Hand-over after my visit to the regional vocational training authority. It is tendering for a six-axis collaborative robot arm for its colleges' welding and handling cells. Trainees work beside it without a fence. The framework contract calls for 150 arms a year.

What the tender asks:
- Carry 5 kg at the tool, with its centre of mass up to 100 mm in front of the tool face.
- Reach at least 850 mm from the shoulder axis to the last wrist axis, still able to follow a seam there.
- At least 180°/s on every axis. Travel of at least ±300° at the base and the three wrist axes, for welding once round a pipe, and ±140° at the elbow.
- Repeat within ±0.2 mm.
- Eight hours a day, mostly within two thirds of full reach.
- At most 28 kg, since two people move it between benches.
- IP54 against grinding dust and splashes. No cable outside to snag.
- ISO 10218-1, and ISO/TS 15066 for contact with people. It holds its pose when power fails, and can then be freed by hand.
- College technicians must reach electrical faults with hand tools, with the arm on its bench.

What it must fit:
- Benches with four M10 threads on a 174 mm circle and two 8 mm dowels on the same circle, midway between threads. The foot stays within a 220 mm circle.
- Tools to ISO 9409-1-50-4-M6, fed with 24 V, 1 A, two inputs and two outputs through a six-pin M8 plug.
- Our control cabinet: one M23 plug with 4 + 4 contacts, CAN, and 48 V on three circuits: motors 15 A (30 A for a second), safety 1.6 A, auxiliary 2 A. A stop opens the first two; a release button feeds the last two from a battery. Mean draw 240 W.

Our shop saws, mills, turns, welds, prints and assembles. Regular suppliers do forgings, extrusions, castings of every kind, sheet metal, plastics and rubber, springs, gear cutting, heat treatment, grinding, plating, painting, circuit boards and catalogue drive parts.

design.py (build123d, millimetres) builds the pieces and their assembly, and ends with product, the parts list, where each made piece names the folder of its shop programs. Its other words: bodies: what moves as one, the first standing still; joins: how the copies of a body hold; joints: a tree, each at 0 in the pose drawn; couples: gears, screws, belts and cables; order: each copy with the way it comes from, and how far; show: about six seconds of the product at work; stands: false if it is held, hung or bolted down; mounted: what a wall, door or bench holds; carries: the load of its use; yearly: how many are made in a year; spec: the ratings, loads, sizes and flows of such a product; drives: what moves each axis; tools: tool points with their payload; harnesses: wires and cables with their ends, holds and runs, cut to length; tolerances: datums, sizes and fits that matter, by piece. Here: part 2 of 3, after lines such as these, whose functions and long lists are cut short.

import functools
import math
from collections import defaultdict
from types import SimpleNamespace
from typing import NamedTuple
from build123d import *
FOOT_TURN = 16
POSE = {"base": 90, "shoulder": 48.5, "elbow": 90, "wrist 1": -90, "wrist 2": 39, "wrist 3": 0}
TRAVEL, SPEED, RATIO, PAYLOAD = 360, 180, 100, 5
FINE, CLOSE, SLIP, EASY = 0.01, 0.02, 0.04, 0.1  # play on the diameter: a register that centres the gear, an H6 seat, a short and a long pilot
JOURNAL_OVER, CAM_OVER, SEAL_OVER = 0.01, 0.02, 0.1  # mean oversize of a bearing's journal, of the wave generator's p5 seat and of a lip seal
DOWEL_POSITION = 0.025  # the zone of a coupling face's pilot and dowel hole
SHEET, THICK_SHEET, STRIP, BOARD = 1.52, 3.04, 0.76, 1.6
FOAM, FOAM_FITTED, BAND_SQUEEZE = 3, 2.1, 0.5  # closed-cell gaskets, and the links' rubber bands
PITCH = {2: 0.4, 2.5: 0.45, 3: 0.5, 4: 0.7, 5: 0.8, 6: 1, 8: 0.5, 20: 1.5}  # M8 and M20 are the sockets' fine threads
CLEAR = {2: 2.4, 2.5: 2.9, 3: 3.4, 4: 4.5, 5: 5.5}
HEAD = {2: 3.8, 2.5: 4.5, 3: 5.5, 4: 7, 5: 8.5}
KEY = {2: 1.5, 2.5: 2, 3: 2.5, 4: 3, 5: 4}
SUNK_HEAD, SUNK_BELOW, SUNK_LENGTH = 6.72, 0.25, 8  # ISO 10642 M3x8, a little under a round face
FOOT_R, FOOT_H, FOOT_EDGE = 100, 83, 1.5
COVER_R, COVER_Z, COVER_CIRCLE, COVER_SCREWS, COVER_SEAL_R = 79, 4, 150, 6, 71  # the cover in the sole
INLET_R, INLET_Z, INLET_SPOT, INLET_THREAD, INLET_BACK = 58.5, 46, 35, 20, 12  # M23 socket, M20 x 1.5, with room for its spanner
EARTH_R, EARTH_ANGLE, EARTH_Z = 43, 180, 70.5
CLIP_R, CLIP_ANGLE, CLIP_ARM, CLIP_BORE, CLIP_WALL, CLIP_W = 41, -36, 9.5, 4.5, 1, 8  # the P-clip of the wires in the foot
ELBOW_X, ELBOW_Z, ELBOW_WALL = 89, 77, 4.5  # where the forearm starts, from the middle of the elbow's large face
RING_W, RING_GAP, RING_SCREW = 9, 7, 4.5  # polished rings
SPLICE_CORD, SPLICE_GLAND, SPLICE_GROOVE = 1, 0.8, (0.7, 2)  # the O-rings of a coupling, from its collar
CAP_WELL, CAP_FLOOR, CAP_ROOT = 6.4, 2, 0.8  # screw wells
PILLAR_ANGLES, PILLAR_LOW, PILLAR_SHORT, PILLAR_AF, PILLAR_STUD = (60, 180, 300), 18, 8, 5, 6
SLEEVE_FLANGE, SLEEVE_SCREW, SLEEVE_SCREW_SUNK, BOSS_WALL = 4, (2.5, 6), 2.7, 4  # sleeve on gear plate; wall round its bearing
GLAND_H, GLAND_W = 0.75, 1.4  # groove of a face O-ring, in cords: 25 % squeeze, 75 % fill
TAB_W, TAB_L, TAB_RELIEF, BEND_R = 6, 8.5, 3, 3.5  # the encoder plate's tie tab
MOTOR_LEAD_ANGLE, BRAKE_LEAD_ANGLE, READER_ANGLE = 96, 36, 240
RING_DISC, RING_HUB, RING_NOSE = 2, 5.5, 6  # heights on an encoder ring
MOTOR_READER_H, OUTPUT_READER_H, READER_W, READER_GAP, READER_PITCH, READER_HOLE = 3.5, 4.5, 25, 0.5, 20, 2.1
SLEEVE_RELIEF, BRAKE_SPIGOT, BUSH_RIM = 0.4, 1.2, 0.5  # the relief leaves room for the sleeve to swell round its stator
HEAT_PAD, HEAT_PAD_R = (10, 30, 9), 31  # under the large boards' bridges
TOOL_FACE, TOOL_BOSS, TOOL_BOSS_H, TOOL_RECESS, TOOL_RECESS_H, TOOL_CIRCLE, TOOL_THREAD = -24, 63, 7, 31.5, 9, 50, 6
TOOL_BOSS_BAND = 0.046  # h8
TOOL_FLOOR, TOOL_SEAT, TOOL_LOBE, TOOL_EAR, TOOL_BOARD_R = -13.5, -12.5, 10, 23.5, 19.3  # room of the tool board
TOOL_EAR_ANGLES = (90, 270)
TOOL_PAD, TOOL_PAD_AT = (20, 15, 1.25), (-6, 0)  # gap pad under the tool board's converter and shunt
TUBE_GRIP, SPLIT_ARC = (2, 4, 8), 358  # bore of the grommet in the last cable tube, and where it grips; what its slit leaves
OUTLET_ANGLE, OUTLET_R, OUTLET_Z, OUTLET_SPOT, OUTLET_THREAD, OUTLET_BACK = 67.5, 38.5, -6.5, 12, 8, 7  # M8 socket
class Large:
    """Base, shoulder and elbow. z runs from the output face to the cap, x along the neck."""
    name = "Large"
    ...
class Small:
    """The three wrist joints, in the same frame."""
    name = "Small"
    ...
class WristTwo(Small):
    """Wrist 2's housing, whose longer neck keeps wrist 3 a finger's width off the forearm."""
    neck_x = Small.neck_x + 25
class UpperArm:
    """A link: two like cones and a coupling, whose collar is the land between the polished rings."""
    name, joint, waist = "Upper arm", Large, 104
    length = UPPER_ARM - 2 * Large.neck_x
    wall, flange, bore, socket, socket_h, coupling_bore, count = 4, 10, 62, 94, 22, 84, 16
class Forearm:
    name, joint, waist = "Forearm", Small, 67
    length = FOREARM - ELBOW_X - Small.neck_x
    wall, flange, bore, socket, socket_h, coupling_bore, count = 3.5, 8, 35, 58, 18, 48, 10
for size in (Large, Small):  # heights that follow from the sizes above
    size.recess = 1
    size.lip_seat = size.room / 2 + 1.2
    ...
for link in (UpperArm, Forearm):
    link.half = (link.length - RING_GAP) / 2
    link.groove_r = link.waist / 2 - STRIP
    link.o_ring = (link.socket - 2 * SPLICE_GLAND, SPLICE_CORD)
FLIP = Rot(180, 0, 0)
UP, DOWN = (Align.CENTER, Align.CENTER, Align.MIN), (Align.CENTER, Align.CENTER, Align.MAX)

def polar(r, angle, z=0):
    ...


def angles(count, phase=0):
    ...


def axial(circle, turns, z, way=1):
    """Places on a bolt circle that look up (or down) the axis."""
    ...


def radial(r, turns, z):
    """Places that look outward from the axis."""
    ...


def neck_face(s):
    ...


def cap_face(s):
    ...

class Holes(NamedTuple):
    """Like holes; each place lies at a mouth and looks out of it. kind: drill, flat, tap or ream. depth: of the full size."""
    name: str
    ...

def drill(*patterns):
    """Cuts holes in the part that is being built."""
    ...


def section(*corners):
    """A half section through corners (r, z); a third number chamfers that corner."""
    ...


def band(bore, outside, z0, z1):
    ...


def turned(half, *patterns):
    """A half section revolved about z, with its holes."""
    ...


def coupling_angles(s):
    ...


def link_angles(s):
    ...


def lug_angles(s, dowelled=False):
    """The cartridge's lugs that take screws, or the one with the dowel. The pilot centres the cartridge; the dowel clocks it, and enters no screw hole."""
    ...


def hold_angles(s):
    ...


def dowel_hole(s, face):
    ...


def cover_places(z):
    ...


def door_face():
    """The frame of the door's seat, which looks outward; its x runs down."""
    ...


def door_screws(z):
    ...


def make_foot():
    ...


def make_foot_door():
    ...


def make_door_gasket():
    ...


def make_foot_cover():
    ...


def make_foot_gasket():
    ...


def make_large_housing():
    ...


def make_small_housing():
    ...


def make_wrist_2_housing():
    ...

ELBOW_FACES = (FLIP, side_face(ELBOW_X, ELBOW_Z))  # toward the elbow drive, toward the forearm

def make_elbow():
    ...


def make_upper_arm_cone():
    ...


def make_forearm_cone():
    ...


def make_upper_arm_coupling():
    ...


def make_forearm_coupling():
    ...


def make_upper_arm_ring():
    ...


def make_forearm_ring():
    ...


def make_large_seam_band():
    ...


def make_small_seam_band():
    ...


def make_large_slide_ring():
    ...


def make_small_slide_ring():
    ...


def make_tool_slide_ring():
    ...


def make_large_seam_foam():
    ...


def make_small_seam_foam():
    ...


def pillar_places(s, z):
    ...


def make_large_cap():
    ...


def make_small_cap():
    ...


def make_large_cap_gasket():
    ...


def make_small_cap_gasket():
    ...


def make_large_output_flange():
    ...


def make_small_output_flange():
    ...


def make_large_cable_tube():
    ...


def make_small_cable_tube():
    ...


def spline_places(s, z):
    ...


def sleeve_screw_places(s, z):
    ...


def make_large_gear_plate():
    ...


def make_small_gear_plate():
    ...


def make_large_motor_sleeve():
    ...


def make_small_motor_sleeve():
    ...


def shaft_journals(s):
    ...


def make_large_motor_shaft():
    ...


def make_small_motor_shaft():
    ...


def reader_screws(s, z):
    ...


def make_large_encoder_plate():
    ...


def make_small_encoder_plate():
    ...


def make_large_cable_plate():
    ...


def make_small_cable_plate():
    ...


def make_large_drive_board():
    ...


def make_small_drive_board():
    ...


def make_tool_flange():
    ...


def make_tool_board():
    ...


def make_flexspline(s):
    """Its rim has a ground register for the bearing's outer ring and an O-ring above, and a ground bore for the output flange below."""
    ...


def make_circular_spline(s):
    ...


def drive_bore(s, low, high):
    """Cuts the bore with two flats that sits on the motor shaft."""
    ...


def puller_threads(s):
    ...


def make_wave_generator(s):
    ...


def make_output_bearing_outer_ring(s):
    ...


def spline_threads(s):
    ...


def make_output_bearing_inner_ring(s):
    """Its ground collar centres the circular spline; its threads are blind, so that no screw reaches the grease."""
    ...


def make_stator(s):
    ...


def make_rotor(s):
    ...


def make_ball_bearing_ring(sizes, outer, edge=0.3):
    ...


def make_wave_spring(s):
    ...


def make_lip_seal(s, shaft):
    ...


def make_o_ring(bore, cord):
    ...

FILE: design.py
def make_circlip(s):
    root, thick, outside = s.clip
    with BuildPart() as part:
        revolve(Plane.XZ * band(root, outside, 0, thick), Axis.Z, revolution_arc=330)
    return part.part


def brake_disc_z(s):
    return s.back[1] + s.brake_h - 5, s.back[1] + s.brake_h - 2


def make_brake(s):
    """Coil body, armature and end plate round the disc's room, on three ears and a centring spigot."""
    low, (under, over) = s.back[1], brake_disc_z(s)
    bore, r, high, spigot = s.shaft_drive / 2 + 1.5, s.brake / 2, low + s.brake_h, (s.bearing[0] - SLIP) / 2 + 2
    with BuildPart() as part:
        revolve(Plane.XZ * section((bore, low - BRAKE_SPIGOT), (spigot, low - BRAKE_SPIGOT, 0.3), (spigot, low),
                                   (r, low), (r, under - 2), (r - 0.8, under - 2), (r - 0.8, over), (r, over), (r, high, 0.3), (bore, high),
                                   (bore, over + 0.1), (r - 2.5, over + 0.1), (r - 2.5, under - 0.1), (bore, under - 0.1)), Axis.Z)
        with BuildSketch(Plane.XY.offset(low)):
            for angle in PILLAR_ANGLES:
                with Locations(polar(s.pillar_r - 3, angle)):
                    SlotCenterToCenter(6, 7, rotation=angle)
            with Locations(pillar_places(s, 0)):
                Circle(CLEAR[3] / 2, mode=Mode.SUBTRACT)
        extrude(amount=s.brake_ear)
    return part.part


def make_brake_disc(s):
    low, high = brake_disc_z(s)
    with BuildPart() as part:
        with BuildSketch(Plane.XY.offset(low)):
            Circle(s.brake / 2 - 3)
        extrude(amount=high - low)
        drive_bore(s, low, high)
    return part.part


def ring_thread(bore):
    return Holes("set screw thread", radial(bore / 2 + 3, [0], (RING_DISC + RING_HUB) / 2), 2.5, 3.3, "tap")


def make_encoder_ring(s, bore, nose=False):
    """nose: a collar that bears on a bearing's inner ring."""
    r = bore / 2
    end = [(r + 0.7, RING_HUB), (r + 0.7, RING_NOSE), (r, RING_NOSE)] if nose else [(r, RING_HUB)]
    return turned(section((r, 0), (s.encoder / 2, 0), (s.encoder / 2, RING_DISC), (r + 3, RING_DISC), (r + 3, RING_HUB), *end), ring_thread(bore))


def reader_holes(s, height, tapped):
    return Holes("screw holes", reader_screws(s, height), 2 if tapped else READER_HOLE, height, "tap" if tapped else "drill")


def make_reader(s, height, tapped):
    with BuildPart() as part:
        with BuildSketch():
            with Locations((s.reader_r - 1.2, 0)):
                RectangleRounded(8.4, READER_W, 1.5)
        extrude(amount=height)
        drill(reader_holes(s, height, tapped))
    return part.part


def make_heat_pad(sizes):
    with BuildPart() as part:
        Box(*sizes, align=UP)
    return part.part


def make_cable_clip():
    r = CLIP_BORE / 2 + CLIP_WALL
    with BuildPart() as part:
        with BuildSketch(Plane.XZ):
            with Locations((-CLIP_ARM, 0)):
                Rectangle(CLIP_ARM + CLIP_W / 2, 2 * CLIP_WALL, align=Align.MIN)
            with Locations((-CLIP_ARM, r)):
                Circle(r)
                Circle(CLIP_BORE / 2, mode=Mode.SUBTRACT)
        extrude(amount=CLIP_W / 2, both=True)
        Hole(CLEAR[4] / 2)
    return part.part


def make_tube_grommet():
    """A split grommet that grips the tool's wires in the turning end of the cable tube; they bend away through its funnel."""
    r, (bore, low, high) = Small.tube_bore / 2, TUBE_GRIP
    half = section((r - 0.5, -BUSH_RIM), (r + 1, -BUSH_RIM), (r + 1, 0), (r + 0.1, 0), (r + 0.1, high, 0.5), (bore / 2, high, 0.5), (bore / 2, low))
    with BuildPart() as part:
        revolve(Plane.XZ * half, Axis.Z, revolution_arc=SPLIT_ARC)
    return part.part


def make_grommet(s, grip):
    bore, hole = grip / 2, s.grommet / 2
    return turned(section((bore, -1.5, 0.5), (hole + 1.5, -1.5, 0.5), (hole + 1.5, 0), (hole, 0), (hole, SHEET), (hole + 1.5, SHEET),
                          (hole + 1.5, SHEET + 1.5, 0.5), (bore, SHEET + 1.5, 0.5)))


def make_edge_bush(hole, length=4):
    r = (hole - SLIP) / 2
    return turned(section((r - 0.5, -BUSH_RIM, 0.4), (r + 0.7, -BUSH_RIM), (r + 0.7, 0), (r, 0), (r, length, 0.2), (r - 0.5, length)))


def make_panel_socket(thread, back, across, barrel, front, contacts):
    """A round panel socket: its seat at z = 0, its thread below, hexagon and coupling barrel above."""
    with BuildPart() as part:
        Cylinder(thread / 2, back, align=DOWN)
        with BuildSketch():
            RegularPolygon(across / 2, 6, major_radius=False)
        extrude(amount=front / 3)
        Cylinder(barrel / 2, front, align=UP)
        with Locations((0, 0, front)):
            Cylinder(0.42 * barrel, front / 4, align=DOWN, mode=Mode.SUBTRACT)
            with PolarLocations(barrel / 4, contacts):
                Cylinder(barrel / 20, front / 2, align=DOWN, mode=Mode.SUBTRACT)
    return part.part


def make_screw(corners, key, top, depth):
    """A screw of that half section, with its hexagon socket."""
    with BuildPart() as part:
        revolve(Plane.XZ * section(*corners), Axis.Z)
        with BuildSketch(Plane.XY.offset(top)):
            RegularPolygon(key / 2, 6, major_radius=False)
        extrude(amount=-depth, mode=Mode.SUBTRACT)
    return part.part


def shank(d, length):
    return (0, -length), (d / 2, -length, 0.12 * d)


def make_cap_screw(d, length):
    return make_screw([*shank(d, length), (d / 2, 0), (HEAD[d] / 2, 0), (HEAD[d] / 2, d, d / 10), (0, d)], KEY[d], d, 0.55 * d)


def make_button_screw(length):
    return make_screw([*shank(3, length), (1.5, 0), (2.85, 0), (2.85, 0.25), (2.6, 0.7), (2, 1.25), (1.3, 1.65), (0, 1.65)], 2, 1.65, 1.1)


def make_countersunk_screw():
    return make_screw([*shank(3, SUNK_LENGTH), (1.5, 1.5 - SUNK_HEAD / 2), (SUNK_HEAD / 2, 0), (0, 0)], 2, 0, 1.3)


def make_set_screw():
    return make_screw([*shank(2.5, 3), (1.25, 0), (0, 0)], 1.3, 0, 1.2)


def make_dowel(d, length):
    return turned(section((0, 0), (d / 2, 0, d / 10), (d / 2, length, d / 10), (0, length)))


def make_pillar(length):
    with BuildPart() as part:
        with BuildSketch():
            RegularPolygon(PILLAR_AF / 2, 6, major_radius=False)
        extrude(amount=length)
        Cylinder(1.5, PILLAR_STUD, align=DOWN)
        with Locations((0, 0, length)):
            Cylinder(1.5, PILLAR_STUD, align=DOWN, mode=Mode.SUBTRACT)
    return part.part


# ---------------------------------------------------------------- where the axes stand
def turn(joint):
    return Rot(0, 0, POSE[joint])


FOOT = Rot(0, 0, FOOT_TURN)
BASE = FOOT * Pos(0, 0, FOOT_H) * turn("base")
SHOULDER = BASE * neck_face(Large) * turn("shoulder")
UPPER_ARM_START = SHOULDER * neck_face(Large)
ELBOW = UPPER_ARM_START * Pos(0, 0, UpperArm.length) * FLIP * neck_face(Large).inverse()
BEND = ELBOW * turn("elbow") * FLIP
FOREARM_START = BEND * ELBOW_FACES[1]
WRIST_1 = FOREARM_START * Pos(0, 0, Forearm.length) * Rot(0, 180, 0) * neck_face(Small).inverse()
WRIST_2 = WRIST_1 * turn("wrist 1") * neck_face(WristTwo).inverse()
WRIST_3 = WRIST_2 * turn("wrist 2") * neck_face(Small).inverse()
TOOL = WRIST_3 * turn("wrist 3")

# ---------------------------------------------------------------- copies, joins and steps
PLACES, BODIES, JOINS, JOINTS, COUPLES, DRIVES, HARNESSES = defaultdict(list), defaultdict(list), [], [], [], [], []


def point(frame, xyz=(0, 0, 0)):
    return [round(v, 4) for v in (frame * Pos(xyz)).position]


def way(frame, xyz=(0, 0, 1)):
    return [round(v, 7) for v in (frame * Pos(xyz)).position - frame.position]


def fit(piece, body, *places):
    """Enters copies of a piece on a body, and gives their names."""
    names = [f"{piece}-{len(PLACES[piece]) + k + 1}" for k in range(len(places))]
    PLACES[piece] += places
    BODIES[body] += names
    return names


def join(first, second, how):
    JOINS.append([first[0], second[0], how])


def put(copies, frame, side=1, travel=160):
    """A step of the order: the copies come along the frame's axis, from above or below."""
    return {"put": copies, "from": way(frame, (0, 0, side)), "travel": travel}


def put_each(piece, body, places):
    """Radial screws, each from its own side."""
    return [put(fit(piece, body, place), place, travel=45) for place in places]


def group(name, first, *steps):
    return {"group": name, "steps": [{"put": first}, *steps]}


def dowel(s, body, face):
    """An m6 pin, shut in between two blind H7 holes."""
    return put(fit(f"{s.name} dowel", body, face * Pos(s.link_circle / 2, 0, -s.dowel - 1)), face, travel=30)


def drive(name, s, frame, case, output, grip, housing_moves=False, shell_name=None):
    """One joint: housing, cartridge, board and cap. case, output: the bodies of its two sides."""
    sign = -1 if housing_moves else 1
    out, rotor = frame * Rot(0, 0, sign * POSE[name]), f"{name} rotor"
    on_case = lambda piece, *places: fit(piece, case, *[frame * p for p in places or [Pos()]])
    on_output = lambda piece, *places: fit(piece, output, *[out * p for p in places or [Pos()]])
    on_rotor = lambda piece, *places: fit(piece, rotor, *[frame * p for p in places or [Pos()]])
    above, below = (lambda copies: put(copies, frame)), (lambda copies: put(copies, frame, -1))
    level, n = (lambda z: Pos(0, 0, z)), s.name
    screws = lambda d, length: f"Screw M{d}x{length}"

    shell, sleeve, gear_plate = on_case(shell_name or f"{n} housing"), on_case(f"{n} motor sleeve"), on_case(f"{n} gear plate")
    seal = on_case(f"{n} motor seal", level(s.spline_top + 1 + s.seal_w) * FLIP)
    races = [(on_case(f"{n} ball bearing outer ring", level(z)), on_rotor(f"{n} ball bearing inner ring", level(z))) for z in (s.bearing_z, s.back[0])]
    stator, magnets, shaft = on_case(f"{n} stator"), on_rotor(f"{n} rotor"), on_rotor(f"{n} motor shaft")
    cam, flexspline = on_rotor(f"{n} wave generator"), on_output(f"{n} flexspline")
    flange, tube = on_output(f"{n} output flange"), on_output(f"{n} cable tube")
    front_seal, last = on_output(f"{n} output seal", level(s.seal_z)), output == "tool"
    bush, top_bush = on_output("Tube grommet" if last else f"{n} tube bush", level(s.recess)), on_output(f"{n} tube bush", level(s.tube_z[1]) * FLIP)
    steady = on_case(f"{n} tube bearing outer ring", level(s.encoder_z)), on_output(f"{n} tube bearing inner ring", level(s.encoder_z))
    lug_dowel = on_case(f"{n} lug dowel", *axial(s.circle, lug_angles(s, True), s.lug_top - s.dowel_depth))
    lead_bush = on_case(f"{n} lead bush", *axial(2 * s.pillar_r, [MOTOR_LEAD_ANGLE], s.back[1], -1))
    brake, plate = on_case(f"{n} brake"), on_case(f"{n} encoder plate", level(s.encoder_z))
    readers = Rot(0, 0, READER_ANGLE)
    motor_reader = on_case(f"{n} motor encoder reader", readers * level(s.encoder_z - MOTOR_READER_H))
    output_reader = on_case(f"{n} output encoder reader", readers * level(s.encoder_top))
    motor_ring, output_ring = frame * level(s.ring_z), frame * level(s.tube_z[1]) * FLIP
    rim_cord, spline_cord = s.rim_ring[1], s.spline_ring[1]
    rim_rings = on_output(f"{n} rim O-ring", level(s.flange + (0.5 - GLAND_H) * rim_cord), level(s.hat + rim_cord / 2))
    spline_rings = on_case(f"{n} spline O-ring", *[level(z + (0.5 - GLAND_H) * spline_cord) for z in (s.inner[2], s.spline_top)])
    for first, second in ((seal, gear_plate), (races[0][1], shaft), (races[1][1], shaft), (tube, flange), (front_seal, flange), (lug_dowel, gear_plate)):
        join(first, second, "press")
    join(cam, shaft, "press")  # by its hub, with the shaft's brake end on the anvil
    join(stator, sleeve, "press")  # shrunk into the bare sleeve at 130 C
    join(bush, tube, "press" if last else "glue")
    for first, second in ((magnets, shaft), (top_bush, tube), (lead_bush, sleeve)):
        join(first, second, "glue")
    join(races[0][0], gear_plate, "glue")  # in retaining compound: it locates the shaft, and the rear outer ring slides under the wave spring
    # The tube bearing goes in dry: the encoder ring holds its inner ring on the tube's shoulder, and its outer ring slides in the plate.

    # The gear is stacked up with the flexspline still round, and greased. The oval cam then enters the cup's open end while the shaft is turned,
    # and the spline's screws are tightened crosswise while it turns on. The sleeve slides onto the gear plate's register without a press, so that
    # no force goes through the gear; two screws keep it there until the ledge screws clamp both.
    cartridge = group(
        f"{name} drive", flange, above(tube), above(front_seal), below(on_output("Grease screw", *axial(2 * s.grease_r, [180], s.recess, -1))),
        above(rim_rings[:1]), above(flexspline), above(rim_rings[1:]),
        above(on_case(f"{n} output bearing inner ring") + on_output(f"{n} output bearing outer ring")),
        above(on_output(screws(s.hold_screw, s.hold_length), *axial(s.circle, hold_angles(s), s.outer_top))),
        above(spline_rings[:1]), above(on_case(f"{n} circular spline")), above(spline_rings[1:]),
        group(f"{name} input", gear_plate, above(lug_dowel), above(seal),
              group(f"{name} shaft", shaft, below(magnets), below(sum(races[0], [])), above(sum(races[1], []))), above([f"@{name} shaft"]),
              below(cam), below(on_rotor(f"{n} circlip", level(s.cam[0] - s.clip[1])))), above([f"@{name} input"]),
        above(on_case(screws(s.screw, s.spline_length), *spline_places(s, s.deck))), above(on_case(f"{n} wave spring", level(s.back[0] + s.bearing[2]))),
        group(f"{name} stator", sleeve, below(stator), above(lead_bush)), above([f"@{name} stator"]),
        above(on_case(screws(*SLEEVE_SCREW), *sleeve_screw_places(s, s.ledge[0] - SLEEVE_SCREW_SUNK))),
        above(brake + on_rotor(f"{n} brake disc")), above(on_case(f"Pillar {PILLAR_LOW}", *pillar_places(s, s.back[1] + s.brake_ear))),
        above(fit(f"{n} motor encoder ring", rotor, motor_ring)), *put_each("Set screw", rotor, [motor_ring * p for p in ring_thread(s.shaft_end - SLIP).places]),
        above(sum(steady, [])), group(f"{name} readers", plate, below(motor_reader), above(output_reader),
              above(on_case(screws(2, 10), *[readers * p for p in reader_screws(s, s.encoder_top + OUTPUT_READER_H)]))), above([f"@{name} readers"]),
        above(fit(f"{n} output encoder ring", output, output_ring)), *put_each("Set screw", output, [output_ring * p for p in ring_thread(s.tube_bearing[0] - CLOSE).places]),
        above(top_bush), above(on_case(f"Pillar {PILLAR_SHORT}", *pillar_places(s, s.encoder_top))), below(bush))
    slide_ring = [above(on_output(f"{n} seam foam")), above(on_output("Tool slide ring" if last else f"{n} slide ring"))]
    couple = [*slide_ring, cartridge, above([f"@{name} drive"]),
              above(on_output(screws(s.screw, s.coupling_length), *axial(s.circle, coupling_angles(s), s.outer_top)))]
    board, grommet = on_case(f"{n} drive board", level(s.board_z)), on_case(f"Grommet {grip}x{s.grommet}", level(s.guard_z))
    pads = [on_case("Heat pad", Rot(0, 0, MOTOR_LEAD_ANGLE) * Pos(HEAT_PAD_R, 0, s.encoder_top))] if s is Large else []
    for pad in pads:
        join(pad, plate, "glue")  # self-adhesive; plate and brass pillars lead the bridge's heat to the sleeve
    fasten = [above(on_case(screws(s.screw, s.ledge_length), *axial(s.circle, lug_angles(s), s.ledge[1]))), *map(above, pads), above(board),
              above(on_case(f"Pillar {PILLAR_SHORT}", *pillar_places(s, s.board_z + BOARD))),
              group(f"{name} cable plate", on_case(f"{n} cable plate", level(s.guard_z)), above(grommet)), above([f"@{name} cable plate"]),
              above(on_case(f"Pillar {s.cap_pillar}", *pillar_places(s, s.guard_z + SHEET)))]
    close = [above(on_case(f"{n} cap gasket", cap_face(s))), above(on_case(f"{n} cap")), above(on_case("Cap screw", *pillar_places(s, s.cap_seat + CAP_FLOOR)))]

    axis = {"at": point(frame), "axis": way(frame)}
    JOINTS.append({"name": name, "type": "hinge", "on": output if housing_moves else case, "moves": case if housing_moves else output, **axis,
                   "range": [-TRAVEL - POSE[name], TRAVEL - POSE[name]]})  # what drive and wires allow; the controller keeps links and table apart
    JOINTS.append({"name": rotor, "type": "hinge", "on": case, "moves": rotor, **axis})
    COUPLES.append({"follows": rotor, "drive": name, "ratio": -sign * RATIO, "between": cam + flexspline, "unit": True})
    DRIVES.append({"joint": name, "by": stator + magnets, "rated": s.rated, "peak": s.peak, "speed": SPEED, "brake": True})
    return SimpleNamespace(name=name, s=s, frame=frame, out=out, output=output, shell=shell, couple=couple, fasten=fasten, close=close, board=board[0],
                           grommet=grommet[0], plate=plate[0], stator=stator[0], brake=brake[0], readers=motor_reader + output_reader,
                           top_bush=top_bush[0], seated=fasten[0]["put"][0], ready=fasten[-1]["put"][0])


def on_its_output(d):
    """The cartridge is screwed to what stands, and its housing goes over it."""
    return [dowel(d.s, d.output, d.out), *d.couple, put(d.shell, d.frame), *d.fasten]


def into_its_housing(d, host, *before):
    """The cartridge is screwed to the next piece, and both go into the housing that stands."""
    return [group(f"{d.name} unit", host, *before, dowel(d.s, d.output, d.out), *d.couple), put([f"@{d.name} unit"], d.frame, -1), *d.fasten]


def link_steps(k, body, start, end, far):
    """Each cone is screwed to its casting from inside; the coupling joins them dry, and the rings cover its screws.
    With a ring peeled off and its row of screws out, the link parts, and the screws at its ends can be reached."""
    s, middle = k.joint, start * Pos(0, 0, k.length / 2)
    coupling, halves, rows, rings = fit(f"{k.name} coupling", body, middle), [], [], []
    seals = [put(fit(f"{k.name} O-ring", body, middle * Pos(0, 0, side * (RING_GAP + sum(SPLICE_GROOVE)) / 2)), middle, side) for side in (-1, 1)]
    for face in (start, end):
        shell, seam = fit(f"{k.name} cone", body, face), fit(f"{s.name} seam band", body, face)
        bolts = fit(f"Screw M{s.link_screw}x{s.link_length}", body, *[face * p for p in axial(s.link_circle, link_angles(s), k.flange)])
        halves.append([dowel(s, body, face), put(seam, face), put(shell, face), put(bolts, face)])
        rows.append(put_each("Countersunk screw M3x8", body, [face * p for p in radial(k.groove_r - SUNK_BELOW, angles(k.count), k.half - RING_SCREW)]))
        back = Rot(0, 0, 15 if way(face, (1, 0, 0))[1] > 0 else 195)
        ring = fit(f"{k.name} ring", body, face * Pos(0, 0, k.half - RING_W / 2) * back)
        join(ring, shell, "glue")  # peelable transfer tape, which also seals the screw heads
        rings.append({"put": ring, "in_place": "opened"})  # sprung open over the link
    return [*halves[0], group(f"{k.name} middle", coupling, *seals), put([f"@{k.name} middle"], start), *rows[0],
            group(f"{k.name} end", far, *halves[1]), put([f"@{k.name} end"], start), *rows[1], *rings]


foot = fit("Foot", "foot", FOOT)
J1 = drive("base", Large, BASE, "turret", "foot", grip=4, housing_moves=True)
J2 = drive("shoulder", Large, SHOULDER, "upper arm", "turret", grip=4, housing_moves=True)
J3 = drive("elbow", Large, ELBOW, "upper arm", "forearm", grip=3.5)
J4 = drive("wrist 1", Small, WRIST_1, "forearm", "inner wrist", grip=3.5)
J5 = drive("wrist 2", Small, WRIST_2, "inner wrist", "outer wrist", grip=3.5, shell_name="Wrist 2 housing")
J6 = drive("wrist 3", Small, WRIST_3, "outer wrist", "tool", grip=TUBE_GRIP[0])
AXES = (J1, J2, J3, J4, J5, J6)

INLET = FOOT * radial(INLET_R, [90], INLET_Z)[0]
DOOR = FOOT * door_face()
OUTLET = TOOL * radial(OUTLET_R, [OUTLET_ANGLE], OUTLET_Z)[0]
EARTH, LUG = FOOT * axial(2 * EARTH_R, [EARTH_ANGLE], EARTH_Z, -1)[0], 0.8
CLIP = FOOT * Rot(0, 0, CLIP_ANGLE) * Pos(CLIP_R, 0, EARTH_Z) * FLIP

ORDER = [
    {"put": foot}, put(fit("Base socket", "foot", INLET), INLET), put(fit("Earth screw", "foot", EARTH * Pos(0, 0, LUG)), EARTH),
    put(fit("Cable clip", "foot", CLIP), CLIP), put(fit("Screw M4x8", "foot", CLIP * Pos(0, 0, 2 * CLIP_WALL)), CLIP),
    *on_its_output(J1), put(fit("Foot gasket", "foot", FOOT * Pos(0, 0, COVER_Z)), FOOT, -1),
    put(fit("Foot cover", "foot", FOOT * Pos(0, 0, COVER_Z - SHEET)), FOOT, -1),
    put(fit("Cover screw", "foot", *[FOOT * p for p in cover_places(COVER_Z - SHEET)]), FOOT, -1),
    put(fit("Door gasket", "foot", DOOR * Pos(0, 0, -FOAM)), DOOR), put(fit("Foot door", "foot", DOOR), DOOR),
    put(fit("Door screw", "foot", *[DOOR * p for p in door_screws(THICK_SHEET)]), DOOR), *on_its_output(J2),
    *link_steps(UpperArm, "upper arm", UPPER_ARM_START, ELBOW * neck_face(Large), J3.shell),
    *into_its_housing(J3, fit("Elbow", "forearm", BEND)),
    *link_steps(Forearm, "forearm", FOREARM_START, WRIST_1 * neck_face(Small), J4.shell),
    *into_its_housing(J4, J5.shell), *into_its_housing(J5, J6.shell),
    *into_its_housing(J6, fit("Tool flange", "tool", TOOL), put(fit("Tool socket", "tool", OUTLET), OUTLET),
                      put(fit("Tool heat pad", "tool", TOOL * Pos(*TOOL_PAD_AT, TOOL_FLOOR)), TOOL), put(fit("Tool board", "tool", TOOL * Pos(0, 0, TOOL_SEAT)), TOOL),
                      put(fit("Screw M2.5x6", "tool", *[TOOL * p for p in axial(2 * TOOL_EAR, TOOL_EAR_ANGLES, TOOL_SEAT + BOARD)]), TOOL)),
    *[step for d in AXES for step in d.close]]
join(["Tool heat pad-1"], ["Tool flange-1"], "glue")  # self-adhesive

# ---------------------------------------------------------------- wiring
# Three rails come from the cabinet through the base socket. Wherever the wire steps down, a smaller fuse lies before it.
#   +48V feeds only the motor bridges: 15 A without end and 30 A for a second, behind the cabinet's 15 A slow fuse, on AWG16 and MR30 plugs.
#     The controller plans moves so that the common return stays within that too. It precharges the boards' capacitors, and its braking
#     resistor, on the arm's side of the stop contacts, keeps them under 54 V.
#     WRIST is its branch to the three wrists: 6 A, behind a 6.3 A slow fuse on the elbow's board, on three AWG24 and three 3 A contacts a pole.
#   SAFE, 48 V, feeds the brakes (0.9 A) and each drive board's +12V for its gate drivers (0.1 A in all), behind the cabinet's 1.6 A fuse.
#   AUX, 48 V, is never opened by a stop. Behind the cabinet's 2 A fuse it feeds each drive board's +3V3, 0.25 A (controller, encoders, bus;
#     0.2 A in all) and the tool board (0.6 A), which gives the tool socket +24V, 1 A from a converter of its own with a current limit.
# The stop button makes a stop of category 1: the drives ramp down, watched by their encoders, and at standstill, after 0.5 s at the latest, the
# safety relay opens +48V and SAFE by contacts of their own. No motor can feed SAFE, so gates go dead and brakes fall in whatever the firmware
# does, while the gripper keeps its supply and its outputs.
# The cabinet's hold-to-run release button, on a battery, gives AUX and SAFE: one chosen brake opens, and the arm is moved by hand without drive power.
# Each drive board: J1 and J2 chain, J3 motor, J4 brake (held at half voltage once open), J5 motor encoder, J6 output encoder; large ones J7 and J8 power.
# Motors: large 11.5 A rated and 17 A peak, small 2.5 A and 3.1 A; a thermistor at the bridge and a heat model of the winding cut the current back.
# PE has a plane of its own in each drive board, and reaches the housing through a plated hole and its dry brass pillars, the foot through a screw.
# The chain is laid up without a jacket from fine-stranded wires: the rails twisted with their returns, and the bus as a twisted pair of its own.
# That pair has 120 ohms and 20 mm lay, is opened for 10 mm at most at a plug, and is ended with 120 ohms in the cabinet and on the tool board.
COLOURS = {"+48V": "red", "GND": "black", "PE": "green-yellow", "AUX": "orange", "SAFE": "violet", "CANH": "white", "CANL": "blue"}
POWER, CONTROL, BUS = ["+48V", "GND", "PE"], ["SAFE", "AUX"], ["CANH", "CANL"]
CHAIN = ["+48V"] * 3 + ["GND"] * 3 + ["PE", "-", *CONTROL, *BUS]
TOOL_SUPPLY = ["GND", "PE", "AUX"]
TOOL_CHAIN, INLET_PINS = [*TOOL_SUPPLY, *BUS], [*POWER, "PE", *CONTROL, *BUS]
RAIL_AMPS, WRIST_AMPS, CONTROL_AMPS, TOOL_AMPS = 15, 6, 1, 0.6
MOTOR_ENCODER, OUTPUT_ENCODER = ({"+3V3": "red", "GND": "black", "MOSI": "green", "MISO": "yellow", "SCK": "white", select: "blue"} for select in ("CS2", "CS"))
TOOL_PORT = {"+24V": "brown", "GND": "blue", "IN1": "white", "IN2": "black", "OUT1": "grey", "OUT2": "pink"}
TOOL_PLUG_R = 9
KEYED = {ref: {"keyed": how} for refs, how in ((("J1", "J2", "J5", "J6"), "by labels; like plugs have their supply on the same pins, so a swap harms nothing"),
                                               (("J3", "J7", "J8"), "the motor's plug differs in kind or gender; J7 and J8 have the same pins")) for ref in refs}


def way_points(frame, *places):
    """Points given as (radius, angle, z) in a joint's frame."""
    return [point(frame, polar(*p)) for p in places]


def wires(nets, first, second, size, amps):
    """Pin to pin; supply, phases and outputs carry the current."""
    loaded = [*list(nets)[:2], "W", "OUT1", "OUT2"]
    return [[net, f"{first}.{k + 1}", f"{second}.{k + 1}", f"{size} {colour}", amps if net in loaded else 0.02] for k, (net, colour) in enumerate(nets.items())]


def chain_wires(nets, first, second, awg, amps, kind="PTFE flex"):
    """A wire for each contact that two ends, (name, its pins' nets), have of these nets."""
    contacts = lambda net, end, pins: [f"{end}.{k + 1}" for k, name in enumerate(pins) if name == net]
    return [[net, a, b, f"AWG{awg} {kind} {COLOURS[net]}", amps if net != "PE" else 0.02]
            for net in nets for a, b in zip(contacts(net, *first), contacts(net, *second))]


def bus_pair(first, second):
    return chain_wires(BUS, first, second, 26, 0.05, "PTFE flex twisted pair")


def twisted(*runs):
    return [{"via": run, "cover": "twisted"} for run in runs]


def over_the_edge(d, ref, plug_h, clear, edge=None):
    """Up past the board's edge, and round into a plug."""
    r, angle = d.s.plugs[ref]
    outside, top = (edge or d.s.board_r) + clear, d.s.board_z + BOARD + plug_h
    return way_points(d.frame, (outside, angle, d.s.board_z), (outside, angle, top + 1), ((outside + r) / 2, angle, top + 2 + (outside - r) / 2))


def unit_leads(d):
    """Motor, brake and encoders come with their leads, which end in plugs on the board."""
    s = d.s

    def lead(name, on, at, out, row, pitch, ref, path, nets, size, amps):
        HARNESSES.append({"name": f"{d.name} {name}", "after": d.ready, "wires": wires(nets, "unit", "board", size, amps),
                          "ends": {"unit": {"on": on, "by": "lead", "at": point(d.frame, at), "out": way(d.frame, out), "row": way(d.frame, row), "pitch": pitch},
                                   "board": {"board": d.board, "ref": ref, "fitted_in_place": name == "motor", **KEYED.get(ref, {})}},
                          "runs": [["unit", s.leads[name], *path, "board"]]})

    a = MOTOR_LEAD_ANGLE
    lead("motor", d.stator, polar(s.pillar_r, a, s.stack[1] + s.end_turns), (0, 0, 1), polar(1, a - 90), s.lead_pitch, "J3",
         way_points(d.frame, (s.pillar_r, a, s.back[1] + 3)) + over_the_edge(d, "J3", s.plug_h["J3"], 3),
         {"U": "yellow", "V": "green", "W": "blue"}, s.motor_wire, s.motor_amps)
    a = BRAKE_LEAD_ANGLE
    lead("brake", d.brake, polar(s.brake / 2, a, s.back[1] + 4), polar(1, a), polar(1, a - 90), 1, "J4",
         way_points(d.frame, (s.brake / 2 + 9, a, s.back[1] + 9)) + over_the_edge(d, "J4", 8.4, 2), {"SAFE": "red", "BRAKE": "black"}, "AWG26 PTFE", s.brake_amps)
    for name, on, ref, z, side, nets in (("motor encoder", d.readers[0], "J5", s.encoder_z - MOTOR_READER_H / 2, -1, MOTOR_ENCODER),
                                         ("output encoder", d.readers[1], "J6", s.encoder_top + OUTPUT_READER_H / 2, 1, OUTPUT_ENCODER)):
        lead(name, on, point(Rot(0, 0, READER_ANGLE), (s.reader_r + 3, 5 * side, z)), polar(1, READER_ANGLE), polar(1, READER_ANGLE - 90), 0.8, ref,
             way_points(d.frame, (s.board_r - 1, s.plugs[ref][1], z)) + over_the_edge(d, ref, 6.8, 2), nets, "AWG30 PTFE", 0.1)


def board_side(d, end, refs, hold, lead, path):
    """One side of a chain harness: its plugs, its hold, the runs between them, and the points that lead on from the hold."""
    plugs = dict(zip((end, f"{end} power"), refs))
    return SimpleNamespace(ends={name: {"board": d.board, "ref": ref, **KEYED[ref]} for name, ref in plugs.items()}, holds={f"{end} hold": hold},
                           runs=[[name, d.s.leads[ref], *lead(ref), f"{end} hold"] for name, ref in plugs.items()], path=path)


def through_the_tube(d, end, power=False):
    """From a board's axis plugs over to its grommet, and down the cable tube."""
    s = d.s

    def lead(ref):
        (r, angle), top = s.plugs[ref], s.board_z + BOARD + s.plug_h[ref] + 8
        return way_points(d.frame, (r - 7, angle, top), (8, angle, top))

    hold = {"by": d.grommet, "at": point(d.frame, (0, 0, s.guard_z + SHEET / 2)), "along": way(d.frame)}
    side = board_side(d, end, ("J2", "J8")[:1 + power], hold, lead, way_points(d.frame, (0, 0, s.tube_z[1]), (0, 0, s.neck_z), (0, 0, 0)))
    side.ends[end]["fitted_in_place"] = s is Small  # no plug passes a wrist's tube: that harness is unplugged at both ends, and stays with its cartridge
    return side


def through_the_neck(d, end, power=False):
    """From a board's neck plugs down to its tie, and through the window."""
    s, r = d.s, d.s.encoder_plate_r + d.s.bundle / 2 + 0.5
    hold = {"tie": d.plate, "at": point(d.frame, (r, 0, s.encoder_z - BEND_R - 1)), "along": way(d.frame), "after": d.seated}
    return board_side(d, end, ("J1", "J7")[:1 + power], hold, lambda ref: over_the_edge(d, ref, s.plug_h[ref], s.bundle / 2 + 2, s.board_flat)[::-1],
                      way_points(d.frame, (r + 2, 0, s.neck_z + 18), (r + 9, 0, s.neck_z + 5), (s.neck_x - 6, 0, s.neck_z)))

def chain(name, near, near_way, far, far_way, length, amps, between=(), cover="twisted"):
    """The rails, earth and bus from one drive board to the next."""
    power, pins = far.s is Large, (("near", CHAIN), ("far", CHAIN))
    a, b = near_way(near, "near", power), far_way(far, "far", power)
    if power:
        supply = chain_wires(POWER, ("near power", POWER), ("far power", POWER), 16, amps)
    else:
        supply = chain_wires(POWER[:2], *pins, 24, round(amps / CHAIN.count("GND"), 1)) + chain_wires(["PE"], *pins, 22, 0)
    if near.s is not far.s:
        supply = [[net.replace("+48V", "WRIST>+48V"), *rest] for net, *rest in supply]
    HARNESSES.append({"name": name, "after": far.ready, "ends": a.ends | b.ends, "holds": a.holds | b.holds,
                      "runs": [*twisted(*a.runs, *b.runs), {"via": ["near hold", length, *a.path, *between, *b.path[::-1], "far hold"], "cover": cover}],
                      "wires": supply + chain_wires(CONTROL, *pins, 24, CONTROL_AMPS) + bus_pair(*pins)})


for axis in AXES:
    unit_leads(axis)
chain("base to shoulder", J1, through_the_neck, J2, through_the_tube, 236, RAIL_AMPS)
chain("upper arm", J2, through_the_neck, J3, through_the_neck, 430, RAIL_AMPS, cover="braid")  # loose in the link, so that a new one can be drawn through
chain("forearm", J3, through_the_tube, J4, through_the_neck, 593, WRIST_AMPS, way_points(BEND, (8, 0, 32), (30, 0, 58), (ELBOW_X, 0, ELBOW_Z)))
chain("wrist 1 to 2", J4, through_the_tube, J5, through_the_neck, 193, WRIST_AMPS * 2 / 3)
chain("wrist 2 to 3", J5, through_the_tube, J6, through_the_neck, 168, WRIST_AMPS / 3)

top = through_the_tube(J1, "board", power=True)
HARNESSES.append({
    "name": "base", "after": J1.ready,
    "holds": top.holds | {"clip": {"by": "Cable clip-1", "at": point(CLIP, (-CLIP_ARM, 0, CLIP_BORE / 2 + CLIP_WALL)), "along": way(CLIP, (0, 1, 0))}},
    "ends": top.ends | {"socket": {"on": "Base socket-1", "by": "lead", "at": point(INLET, (0, 0, -INLET_BACK)), "out": way(INLET, (0, 0, -1)),
                                   "pins": {str(k + 1): point(INLET, polar(4, a, -INLET_BACK)) for k, a in enumerate(angles(8)[:len(INLET_PINS)])}},
                        "earth": {"on": "Earth screw-1", "by": "ring M4", "at": point(EARTH), "out": way(FOOT, polar(-1, EARTH_ANGLE)), "row": way(EARTH)}},
    "runs": [*twisted(*top.runs, ["board hold", 225, *top.path, *way_points(FOOT, (5, -150, 62), (20, -120, 52), (30, -75, 60)), "clip"],
                      ["clip", 85, *way_points(FOOT, (30, 10, 60), (26, 70, INLET_Z + 2)), "socket"]),
             ["socket", 70, *way_points(FOOT, (24, 120, INLET_Z + 6)), "earth"]],
    "wires": [*chain_wires(POWER, ("socket", INLET_PINS), ("board power", POWER), 16, RAIL_AMPS), *bus_pair(("socket", INLET_PINS), ("board", CHAIN)),
              *chain_wires(CONTROL, ("socket", INLET_PINS), ("board", CHAIN), 24, CONTROL_AMPS), ["PE", "socket.4", "earth.1", "AWG16 PTFE flex green-yellow"]]})
# The tool's wires go up the open tube, and the split grommet is closed round them and pushed in. Below it they lie in a loop over the board,
# which pulls out far enough to plug or unplug them with the tool flange held 50 mm off.
TOOL_LOOP, TOOL_LOOP_WAY = 78, ((2, 200, -0.5), (8, 185, -3), (13, 145, -3), (14, 100, -3), (14, 55, -3), (14.5, 10, -4), (14.5, -30, -6.5))
top, pins = through_the_tube(J6, "board"), (("board", CHAIN), ("tool", TOOL_CHAIN))
for later in (top.ends["board"], top.holds["board hold"]):
    later["after"] = J6.ready
HARNESSES.append({
    "name": "tool", "after": J6.top_bush, "ends": top.ends | {"tool": {"board": "Tool board-1", "ref": "J1"}},
    "holds": top.holds | {"tube hold": {"by": "Tube grommet-1", "at": point(TOOL, (0, 0, Small.recess + sum(TUBE_GRIP[1:]) / 2)), "along": way(TOOL),
                                        "after": "Tube grommet-1"}},
    "runs": twisted(*top.runs, ["board hold", 111, *top.path[:2], "tube hold", TOOL_LOOP, *way_points(TOOL, *TOOL_LOOP_WAY), "tool"]),
    "wires": chain_wires(TOOL_SUPPLY, *pins, 26, TOOL_AMPS) + bus_pair(*pins)})
HARNESSES.append({"name": "tool port", "after": "Tool board-1", "runs": [["socket", 19, "board"]], "wires": wires(TOOL_PORT, "socket", "board", "AWG28 PTFE", 1),
                  "ends": {"board": {"board": "Tool board-1", "ref": "J2"},
                           "socket": {"on": "Tool socket-1", "by": "lead", "at": point(OUTLET, (0, 0, -OUTLET_BACK)), "out": way(OUTLET, (0, 0, -1)),
                                      "row": way(OUTLET, (0, 1, 0)), "pitch": 0.9}}})


def copies(name, piece):
    return [place * piece for place in PLACES[name]]


if __name__ == "__main__":
    assembly = Compound(children=[
        *copies("Foot", make_foot()),  # Foot
        *copies("Foot cover", make_foot_cover()),  # Foot cover
        *copies("Foot gasket", make_foot_gasket()),  # Foot gasket
        *copies("Foot door", make_foot_door()),  # Foot door
        *copies("Door gasket", make_door_gasket()),  # Door gasket
        *copies("Elbow", make_elbow()),  # Elbow
        *copies("Upper arm cone", make_upper_arm_cone()),  # Upper arm cone
        *copies("Upper arm coupling", make_upper_arm_coupling()),  # Upper arm coupling
        *copies("Upper arm ring", make_upper_arm_ring()),  # Upper arm ring
        *copies("Forearm cone", make_forearm_cone()),  # Forearm cone
        *copies("Forearm coupling", make_forearm_coupling()),  # Forearm coupling
        *copies("Forearm ring", make_forearm_ring()),  # Forearm ring
        *copies("Tool flange", make_tool_flange()),  # Tool flange
        *copies("Tool board", make_tool_board()),  # Tool board
        *copies("Tool slide ring", make_tool_slide_ring()),  # Tool slide ring
        *copies("Upper arm O-ring", make_o_ring(*UpperArm.o_ring)),  # Upper arm O-ring
        *copies("Forearm O-ring", make_o_ring(*Forearm.o_ring)),  # Forearm O-ring
        *copies("Cable clip", make_cable_clip()),  # Cable clip
        *copies("Tube grommet", make_tube_grommet()),  # Tube grommet
        *copies("Heat pad", make_heat_pad(HEAT_PAD)),  # Heat pad
        *copies("Tool heat pad", make_heat_pad(TOOL_PAD)),  # Tool heat pad
        *copies("Large housing", make_large_housing()),  # Large housing
        *copies("Large cap", make_large_cap()),  # Large cap
        *copies("Large cap gasket", make_large_cap_gasket()),  # Large cap gasket
        *copies("Large seam band", make_large_seam_band()),  # Large seam band
        *copies("Large slide ring", make_large_slide_ring()),  # Large slide ring
        *copies("Large seam foam", make_large_seam_foam()),  # Large seam foam
        *copies("Large output flange", make_large_output_flange()),  # Large output flange
        *copies("Large cable tube", make_large_cable_tube()),  # Large cable tube
        *copies("Large motor sleeve", make_large_motor_sleeve()),  # Large motor sleeve
        *copies("Large motor shaft", make_large_motor_shaft()),  # Large motor shaft
        *copies("Large gear plate", make_large_gear_plate()),  # Large gear plate
        *copies("Large encoder plate", make_large_encoder_plate()),  # Large encoder plate
        *copies("Large cable plate", make_large_cable_plate()),  # Large cable plate
        *copies("Large drive board", make_large_drive_board()),  # Large drive board
        *copies("Large flexspline", make_flexspline(Large)),  # Large flexspline
        *copies("Large circular spline", make_circular_spline(Large)),  # Large circular spline
        *copies("Large wave generator", make_wave_generator(Large)),  # Large wave generator
        *copies("Large output bearing outer ring", make_output_bearing_outer_ring(Large)),  # Large output bearing outer ring
        *copies("Large output bearing inner ring", make_output_bearing_inner_ring(Large)),  # Large output bearing inner ring
        *copies("Large stator", make_stator(Large)),  # Large stator
        *copies("Large rotor", make_rotor(Large)),  # Large rotor
        *copies("Large wave spring", make_wave_spring(Large)),  # Large wave spring
        *copies("Large circlip", make_circlip(Large)),  # Large circlip
        *copies("Large brake", make_brake(Large)),  # Large brake
        *copies("Large brake disc", make_brake_disc(Large)),  # Large brake disc
        *copies("Grommet 3.5x10", make_grommet(Large, 3.5)),  # Grommet 3.5x10
        *copies("Grommet 4x10", make_grommet(Large, 4)),  # Grommet 4x10
        *copies("Large tube bush", make_edge_bush(Large.tube_bore)),  # Large tube bush
        *copies("Large lead bush", make_edge_bush(Large.lead_hole, Large.back_h)),  # Large lead bush
        *copies("Large ball bearing outer ring", make_ball_bearing_ring(Large.bearing, outer=True)),  # Large ball bearing outer ring
        *copies("Large ball bearing inner ring", make_ball_bearing_ring(Large.bearing, outer=False)),  # Large ball bearing inner ring
        *copies("Large motor seal", make_lip_seal(Large, Large.bearing[0])),  # Large motor seal
        *copies("Large output seal", make_lip_seal(Large, Large.shaft_end)),  # Large output seal
        *copies("Large rim O-ring", make_o_ring(*Large.rim_ring)),  # Large rim O-ring
        *copies("Large spline O-ring", make_o_ring(*Large.spline_ring)),  # Large spline O-ring
        *copies("Large tube bearing outer ring", make_ball_bearing_ring(Large.tube_bearing, outer=True, edge=0.1)),  # Large tube bearing outer ring
        *copies("Large tube bearing inner ring", make_ball_bearing_ring(Large.tube_bearing, outer=False, edge=0.1)),  # Large tube bearing inner ring
        *copies("Large lug dowel", make_dowel(*Large.lug_dowel)),  # Large lug dowel
        *copies("Large dowel", make_dowel(Large.dowel, 2 * Large.dowel + 2)),  # Large dowel
        *copies("Large motor encoder ring", make_encoder_ring(Large, Large.shaft_end)),  # Large motor encoder ring
        *copies("Large output encoder ring", make_encoder_ring(Large, Large.tube_bearing[0], nose=True)),  # Large output encoder ring
        *copies("Large motor encoder reader", make_reader(Large, MOTOR_READER_H, tapped=True)),  # Large motor encoder reader
        *copies("Large output encoder reader", make_reader(Large, OUTPUT_READER_H, tapped=False)),  # Large output encoder reader
        *copies("Small housing", make_small_housing()),  # Small housing
        *copies("Wrist 2 housing", make_wrist_2_housing()),  # Wrist 2 housing
        *copies("Small cap", make_small_cap()),  # Small cap
        *copies("Small cap gasket", make_small_cap_gasket()),  # Small cap gasket
        *copies("Small seam band", make_small_seam_band()),  # Small seam band
        *copies("Small slide ring", make_small_slide_ring()),  # Small slide ring
        *copies("Small seam foam", make_small_seam_foam()),  # Small seam foam
        *copies("Small output flange", make_small_output_flange()),  # Small output flange
        *copies("Small cable tube", make_small_cable_tube()),  # Small cable tube
        *copies("Small motor sleeve", make_small_motor_sleeve()),  # Small motor sleeve
        *copies("Small motor shaft", make_small_motor_shaft()),  # Small motor shaft
        *copies("Small gear plate", make_small_gear_plate()),  # Small gear plate
        *copies("Small encoder plate", make_small_encoder_plate()),  # Small encoder plate
        *copies("Small cable plate", make_small_cable_plate()),  # Small cable plate
        *copies("Small drive board", make_small_drive_board()),  # Small drive board
        *copies("Small flexspline", make_flexspline(Small)),  # Small flexspline
        *copies("Small circular spline", make_circular_spline(Small)),  # Small circular spline
        *copies("Small wave generator", make_wave_generator(Small)),  # Small wave generator
        *copies("Small output bearing outer ring", make_output_bearing_outer_ring(Small)),  # Small output bearing outer ring
        *copies("Small output bearing inner ring", make_output_bearing_inner_ring(Small)),  # Small output bearing inner ring
        *copies("Small stator", make_stator(Small)),  # Small stator
        *copies("Small rotor", make_rotor(Small)),  # Small rotor
        *copies("Small wave spring", make_wave_spring(Small)),  # Small wave spring
        *copies("Small circlip", make_circlip(Small)),  # Small circlip
        *copies("Small brake", make_brake(Small)),  # Small brake
        *copies("Small brake disc", make_brake_disc(Small)),  # Small brake disc
        *copies("Grommet 3.5x8", make_grommet(Small, 3.5)),  # Grommet 3.5x8
        *copies("Grommet 2x8", make_grommet(Small, TUBE_GRIP[0])),  # Grommet 2x8
        *copies("Small tube bush", make_edge_bush(Small.tube_bore)),  # Small tube bush
        *copies("Small lead bush", make_edge_bush(Small.lead_hole, Small.back_h)),  # Small lead bush
        *copies("Small ball bearing outer ring", make_ball_bearing_ring(Small.bearing, outer=True)),  # Small ball bearing outer ring
        *copies("Small ball bearing inner ring", make_ball_bearing_ring(Small.bearing, outer=False)),  # Small ball bearing inner ring
        *copies("Small motor seal", make_lip_seal(Small, Small.bearing[0])),  # Small motor seal
        *copies("Small output seal", make_lip_seal(Small, Small.shaft_end)),  # Small output seal
        *copies("Small rim O-ring", make_o_ring(*Small.rim_ring)),  # Small rim O-ring
        *copies("Small spline O-ring", make_o_ring(*Small.spline_ring)),  # Small spline O-ring
        *copies("Small tube bearing outer ring", make_ball_bearing_ring(Small.tube_bearing, outer=True, edge=0.1)),  # Small tube bearing outer ring
        *copies("Small tube bearing inner ring", make_ball_bearing_ring(Small.tube_bearing, outer=False, edge=0.1)),  # Small tube bearing inner ring
        *copies("Small lug dowel", make_dowel(*Small.lug_dowel)),  # Small lug dowel
        *copies("Small dowel", make_dowel(Small.dowel, 2 * Small.dowel + 2)),  # Small dowel
        *copies("Small motor encoder ring", make_encoder_ring(Small, Small.shaft_end)),  # Small motor encoder ring
        *copies("Small output encoder ring", make_encoder_ring(Small, Small.tube_bearing[0], nose=True)),  # Small output encoder ring
        *copies("Small motor encoder reader", make_reader(Small, MOTOR_READER_H, tapped=True)),  # Small motor encoder reader
        *copies("Small output encoder reader", make_reader(Small, OUTPUT_READER_H, tapped=False)),  # Small output encoder reader
        *copies("Screw M2x10", make_cap_screw(2, 10)),  # Screw M2x10
        *copies("Screw M2.5x6", make_cap_screw(2.5, 6)),  # Screw M2.5x6
        *copies("Screw M2.5x20", make_cap_screw(2.5, 20)),  # Screw M2.5x20
        *copies("Screw M3x16", make_cap_screw(3, 16)),  # Screw M3x16
        *copies("Screw M3x20", make_cap_screw(3, 20)),  # Screw M3x20
        *copies("Screw M3x25", make_cap_screw(3, 25)),  # Screw M3x25
        *copies("Screw M3x30", make_cap_screw(3, 30)),  # Screw M3x30
        *copies("Screw M4x8", make_cap_screw(4, 8)),  # Screw M4x8
        *copies("Screw M4x16", make_cap_screw(4, 16)),  # Screw M4x16
        *copies("Screw M4x20", make_cap_screw(4, 20)),  # Screw M4x20
        *copies("Screw M4x30", make_cap_screw(4, 30)),  # Screw M4x30
        *copies("Screw M4x35", make_cap_screw(4, 35)),  # Screw M4x35
        *copies("Screw M5x20", make_cap_screw(5, 20)),  # Screw M5x20
        *copies("Pillar 8", make_pillar(PILLAR_SHORT)),  # Pillar 8
        *copies("Pillar 12", make_pillar(Small.cap_pillar)),  # Pillar 12
        *copies("Pillar 16", make_pillar(Large.cap_pillar)),  # Pillar 16
        *copies("Pillar 18", make_pillar(PILLAR_LOW)),  # Pillar 18
        *copies("Countersunk screw M3x8", make_countersunk_screw()),  # Countersunk screw M3x8
        *copies("Cap screw", make_button_screw(6)),  # Cap screw
        *copies("Cover screw", make_button_screw(6)),  # Cover screw
        *copies("Door screw", make_button_screw(8)),  # Door screw
        *copies("Grease screw", make_button_screw(5)),  # Grease screw
        *copies("Set screw", make_set_screw()),  # Set screw
        *copies("Earth screw", make_cap_screw(4, 8)),  # Earth screw
        *copies("Base socket", make_panel_socket(INLET_THREAD, INLET_BACK, across=24, barrel=23, front=21, contacts=8)),  # Base socket
        *copies("Tool socket", make_panel_socket(OUTLET_THREAD, OUTLET_BACK, across=10, barrel=8, front=7, contacts=6)),  # Tool socket
    ])


# ---------------------------------------------------------------- the list of pieces
def made(name, material, finish, **more):
    return {name: {"folder": name.lower().replace(" ", "_"), "material": material, "finish": finish, **more}}


def unit(what, material, finish, grams, **more):
    return {"bought": what, "material": material, "finish": finish, "grams": grams, **more}


def o_ring(bore, cord):
    return {"bought": f"ORING {bore}x{cord}", "material": "rubber NBR"}


def tapped(h):
    return [{"male": False, "d": h.d, "pitch": PITCH[h.d], "from": point(p), "to": point(p, (0, 0, -h.depth))} for p in h.places]


def stud(d, length):
    return [{"male": True, "d": d, "pitch": PITCH[d], "from": [0, 0, 0], "to": [0, 0, -length]}]


WHITE, CAST, BAR, STRONG, PLATE = "#f2f2f2 paint", "aluminium A356", "aluminium 6061-T6", "aluminium 7075-T6", "aluminium 5052-H32"


def joint_pieces(s):
    n, g = s.name, s.grams
    gear = f"strain wave reducer set, hat type, high-torque series, size {s.gear_size}, {RATIO}:1, ground registers, flange drilled for {s.count} screws"
    rollers = f"sealed crossed roller bearing {s.inner[0]} x {s.gear} with ground registers for size {s.gear_size}"
    motor = f"frameless brushless motor {s.stator} x {s.stack[1] - s.stack[0]}, 48 V {s.motor} 3000 rpm"
    race, tube_race = unit(s.bearing_name, "steel", "steel", g["bearing"]), unit(s.tube_bearing_name, "steel", "steel", g["tube_bearing"])
    brake = f"spring-applied brake {s.brake_torque} Nm, 48 V {s.brake_amps} A"
    seal = lambda d: unit(f"shaft lip seal {d} x {d + 2 * s.seal_section:g} x {s.seal_w}", "rubber NBR", "black rubber", 2)
    bush = lambda d: unit(f"cable edge bush for a {d} mm hole", "PA6", "black plastic", round(d / 60, 1))
    return {
        **made(f"{n} housing", CAST, WHITE), **made(f"{n} cap", "PC-ABS", "#262626 plastic"), **made(f"{n} cap gasket", "foam", "black rubber"),
        **made(f"{n} seam band", "rubber EPDM", "#a8a8a8 rubber"), **made(f"{n} slide ring", "PTFE", "#a8a8a8 plastic"), **made(f"{n} seam foam", "foam", "black rubber"),
        **made(f"{n} output flange", STRONG, "aluminium"), **made(f"{n} cable tube", STRONG, "aluminium"),
        **made(f"{n} motor sleeve", BAR, "aluminium"), **made(f"{n} motor shaft", "alloy steel 42CrMo4", "steel"), **made(f"{n} gear plate", BAR, "aluminium"),
        **made(f"{n} encoder plate", PLATE, "aluminium"), **made(f"{n} cable plate", PLATE, "aluminium"), **made(f"{n} drive board", "FR4", "green plastic"),
        f"{n} flexspline": unit(gear, "steel", "steel", g["flexspline"]), f"{n} circular spline": unit(gear, "steel", "blackened steel", g["spline"]),
        f"{n} wave generator": unit(gear, "steel", "steel", g["cam"], threads=tapped(puller_threads(s))),
        f"{n} output bearing outer ring": unit(rollers, "steel", "steel", g["outer"]),
        f"{n} output bearing inner ring": unit(rollers, "steel", "steel", g["inner"], threads=tapped(spline_threads(s))),
        f"{n} rim O-ring": o_ring(*s.rim_ring), f"{n} spline O-ring": o_ring(*s.spline_ring),
        f"{n} stator": unit(motor, "steel", "copper", g["stator"]), f"{n} rotor": unit(motor, "steel", "blackened steel", g["rotor"]),
        f"{n} ball bearing outer ring": race, f"{n} ball bearing inner ring": race,
        f"{n} tube bearing outer ring": tube_race, f"{n} tube bearing inner ring": tube_race,
        f"{n} wave spring": unit(f"wave spring washer for a {s.bearing[1]} mm bore, 2 mm free", "spring steel", "steel", 1, flexible=True),
        f"{n} circlip": unit(f"circlip DIN 471 {s.shaft_end} x {s.clip[1]}", "spring steel", "blackened steel", 1, flexible=True),
        f"{n} motor seal": seal(s.bearing[0]), f"{n} output seal": seal(s.shaft_end),
        f"{n} lug dowel": {"bought": "ISO2338 {}x{}".format(*s.lug_dowel)}, f"{n} dowel": {"bought": f"ISO2338 {s.dowel}x{2 * s.dowel + 2}"},
        f"{n} brake": unit(brake, "steel", "zinc steel", g["brake"]), f"{n} brake disc": unit(brake, "steel", "#6b5a44 plastic", g["disc"]),
        f"{n} motor encoder ring": unit(f"absolute encoder magnet ring {s.encoder} on a hub", "steel", "stainless steel", g["ring"], threads=tapped(ring_thread(s.shaft_end))),
        f"{n} output encoder ring": unit(f"absolute encoder magnet ring {s.encoder} on a hub", "steel", "stainless steel", g["ring"], threads=tapped(ring_thread(s.tube_bearing[0]))),
        f"{n} motor encoder reader": unit(f"absolute encoder readhead for ring {s.encoder}, 17 bit SPI, 3.3 V", "aluminium", "black plastic", 2, threads=tapped(reader_holes(s, MOTOR_READER_H, True))),
        f"{n} output encoder reader": unit(f"absolute encoder readhead for ring {s.encoder}, 19 bit SPI with non-volatile turn counter, 3.3 V", "aluminium", "black plastic", 2),
        f"{n} tube bush": bush(s.tube_bore), f"{n} lead bush": bush(s.lead_hole)}


def register_tolerances(s):
    """The sleeve's register on the gear plate keeps the shaft's two bearings in line."""
    datums = [polar(s.gear / 2 - 1, lug_angles(s)[0], s.lug_top), (s.register / 2, 0, (s.lug_top + s.deck) / 2)]
    return {f"{s.name} {piece}": {"general": "ISO 2768-mK", "datums": datums, "features": [{"at": datums[1], "size": fit_class, "ra": 0.8}]}
            for piece, fit_class in (("gear plate", "js6"), ("motor sleeve", "H6"))}


def coupling_tolerances(*ends, spigot=False):
    """ends: the size and frame of each coupling face. Its dowel hole is reamed in the pilot's set-up, or from a zero probed on the pilot."""
    pilot = lambda s, face: point(face, (0, (s.pilot - SLIP * spigot) / 2, s.pilot_h / (2 if spigot else -2)))
    pin = lambda s, face: point(dowel_hole(s, face).places[0], (0, 0, -s.dowel / 2))
    return {"datums": [point(ends[0][1], (0, ends[0][0].pilot / 2 + 2, 0)), pilot(*ends[0])],
            "features": [{"at": place(*end), "position": DOWEL_POSITION} for end in ends for place in (pilot, pin)]}


def journal_tolerances(s):
    """The front bearing's fit holds the shaft against the wave generator's thrust when the load drives the motor."""
    seats = [((s.bearing[0] + JOURNAL_OVER) / 2, 0, sum(span) / 2) for span in shaft_journals(s)]
    return {"features": [{"at": at, "size": "js5", "ra": 0.4} for at in seats]}


def tool_tolerances():
    """The coupling face, and the fits of ISO 9409-1: recess and pin hole H7, rim h8."""
    back, z = coupling_tolerances((Small, Location())), TOOL_FACE + TOOL_BOSS_H / 2
    fits = ((TOOL_RECESS / 2, "H7"), (TOOL_CIRCLE / 2, "H7"), ((TOOL_BOSS - SLIP) / 2, [round(SLIP - TOOL_BOSS_BAND, 3), SLIP]))
    return {**back, "features": back["features"] + [{"at": (-r, 0, z), "size": size} for r, size in fits]}


def move(stance, seconds, **more):
    return {"move": dict(zip(POSE, stance)), "seconds": seconds, **more}


OVER_THE_SEAM = (40.5, -52, -24, 117.5, 51)
SEAM = [(40.5, -63, -32, 136.5, 51), (31.5, -62, -33.5, 137, 51), (27, -68, -25, 134.5, 51), (29, -76, -12, 129.5, 51),
        (34.5, -82, -2.5, 126, 51), (41, -82.5, -1, 125, 51), (45.5, -78, -9, 128.5, 51), (46.5, -70, -22, 133.5, 51)]
# Screws are of class 8.8 or better and go in with medium thread locker: M3 at 1.2, M4 at 3, M5 at 6 N m; pillars at 0.6.
# The screws of caps, cover and door go in dry at 0.4 N m, so that they come out without their pillars.
# The encoder rings carry no load: their set screws take 0.05 N m, which the thin cable tubes bear.
SCREWS = ((2, 10), (2.5, 6), (2.5, 20), (3, 16), (3, 20), (3, 25), (3, 30), (4, 8), (4, 16), (4, 20), (4, 30), (4, 35), (5, 20))

product = {
    "name": "Six-axis collaborative robot arm",
    "yearly": 150,
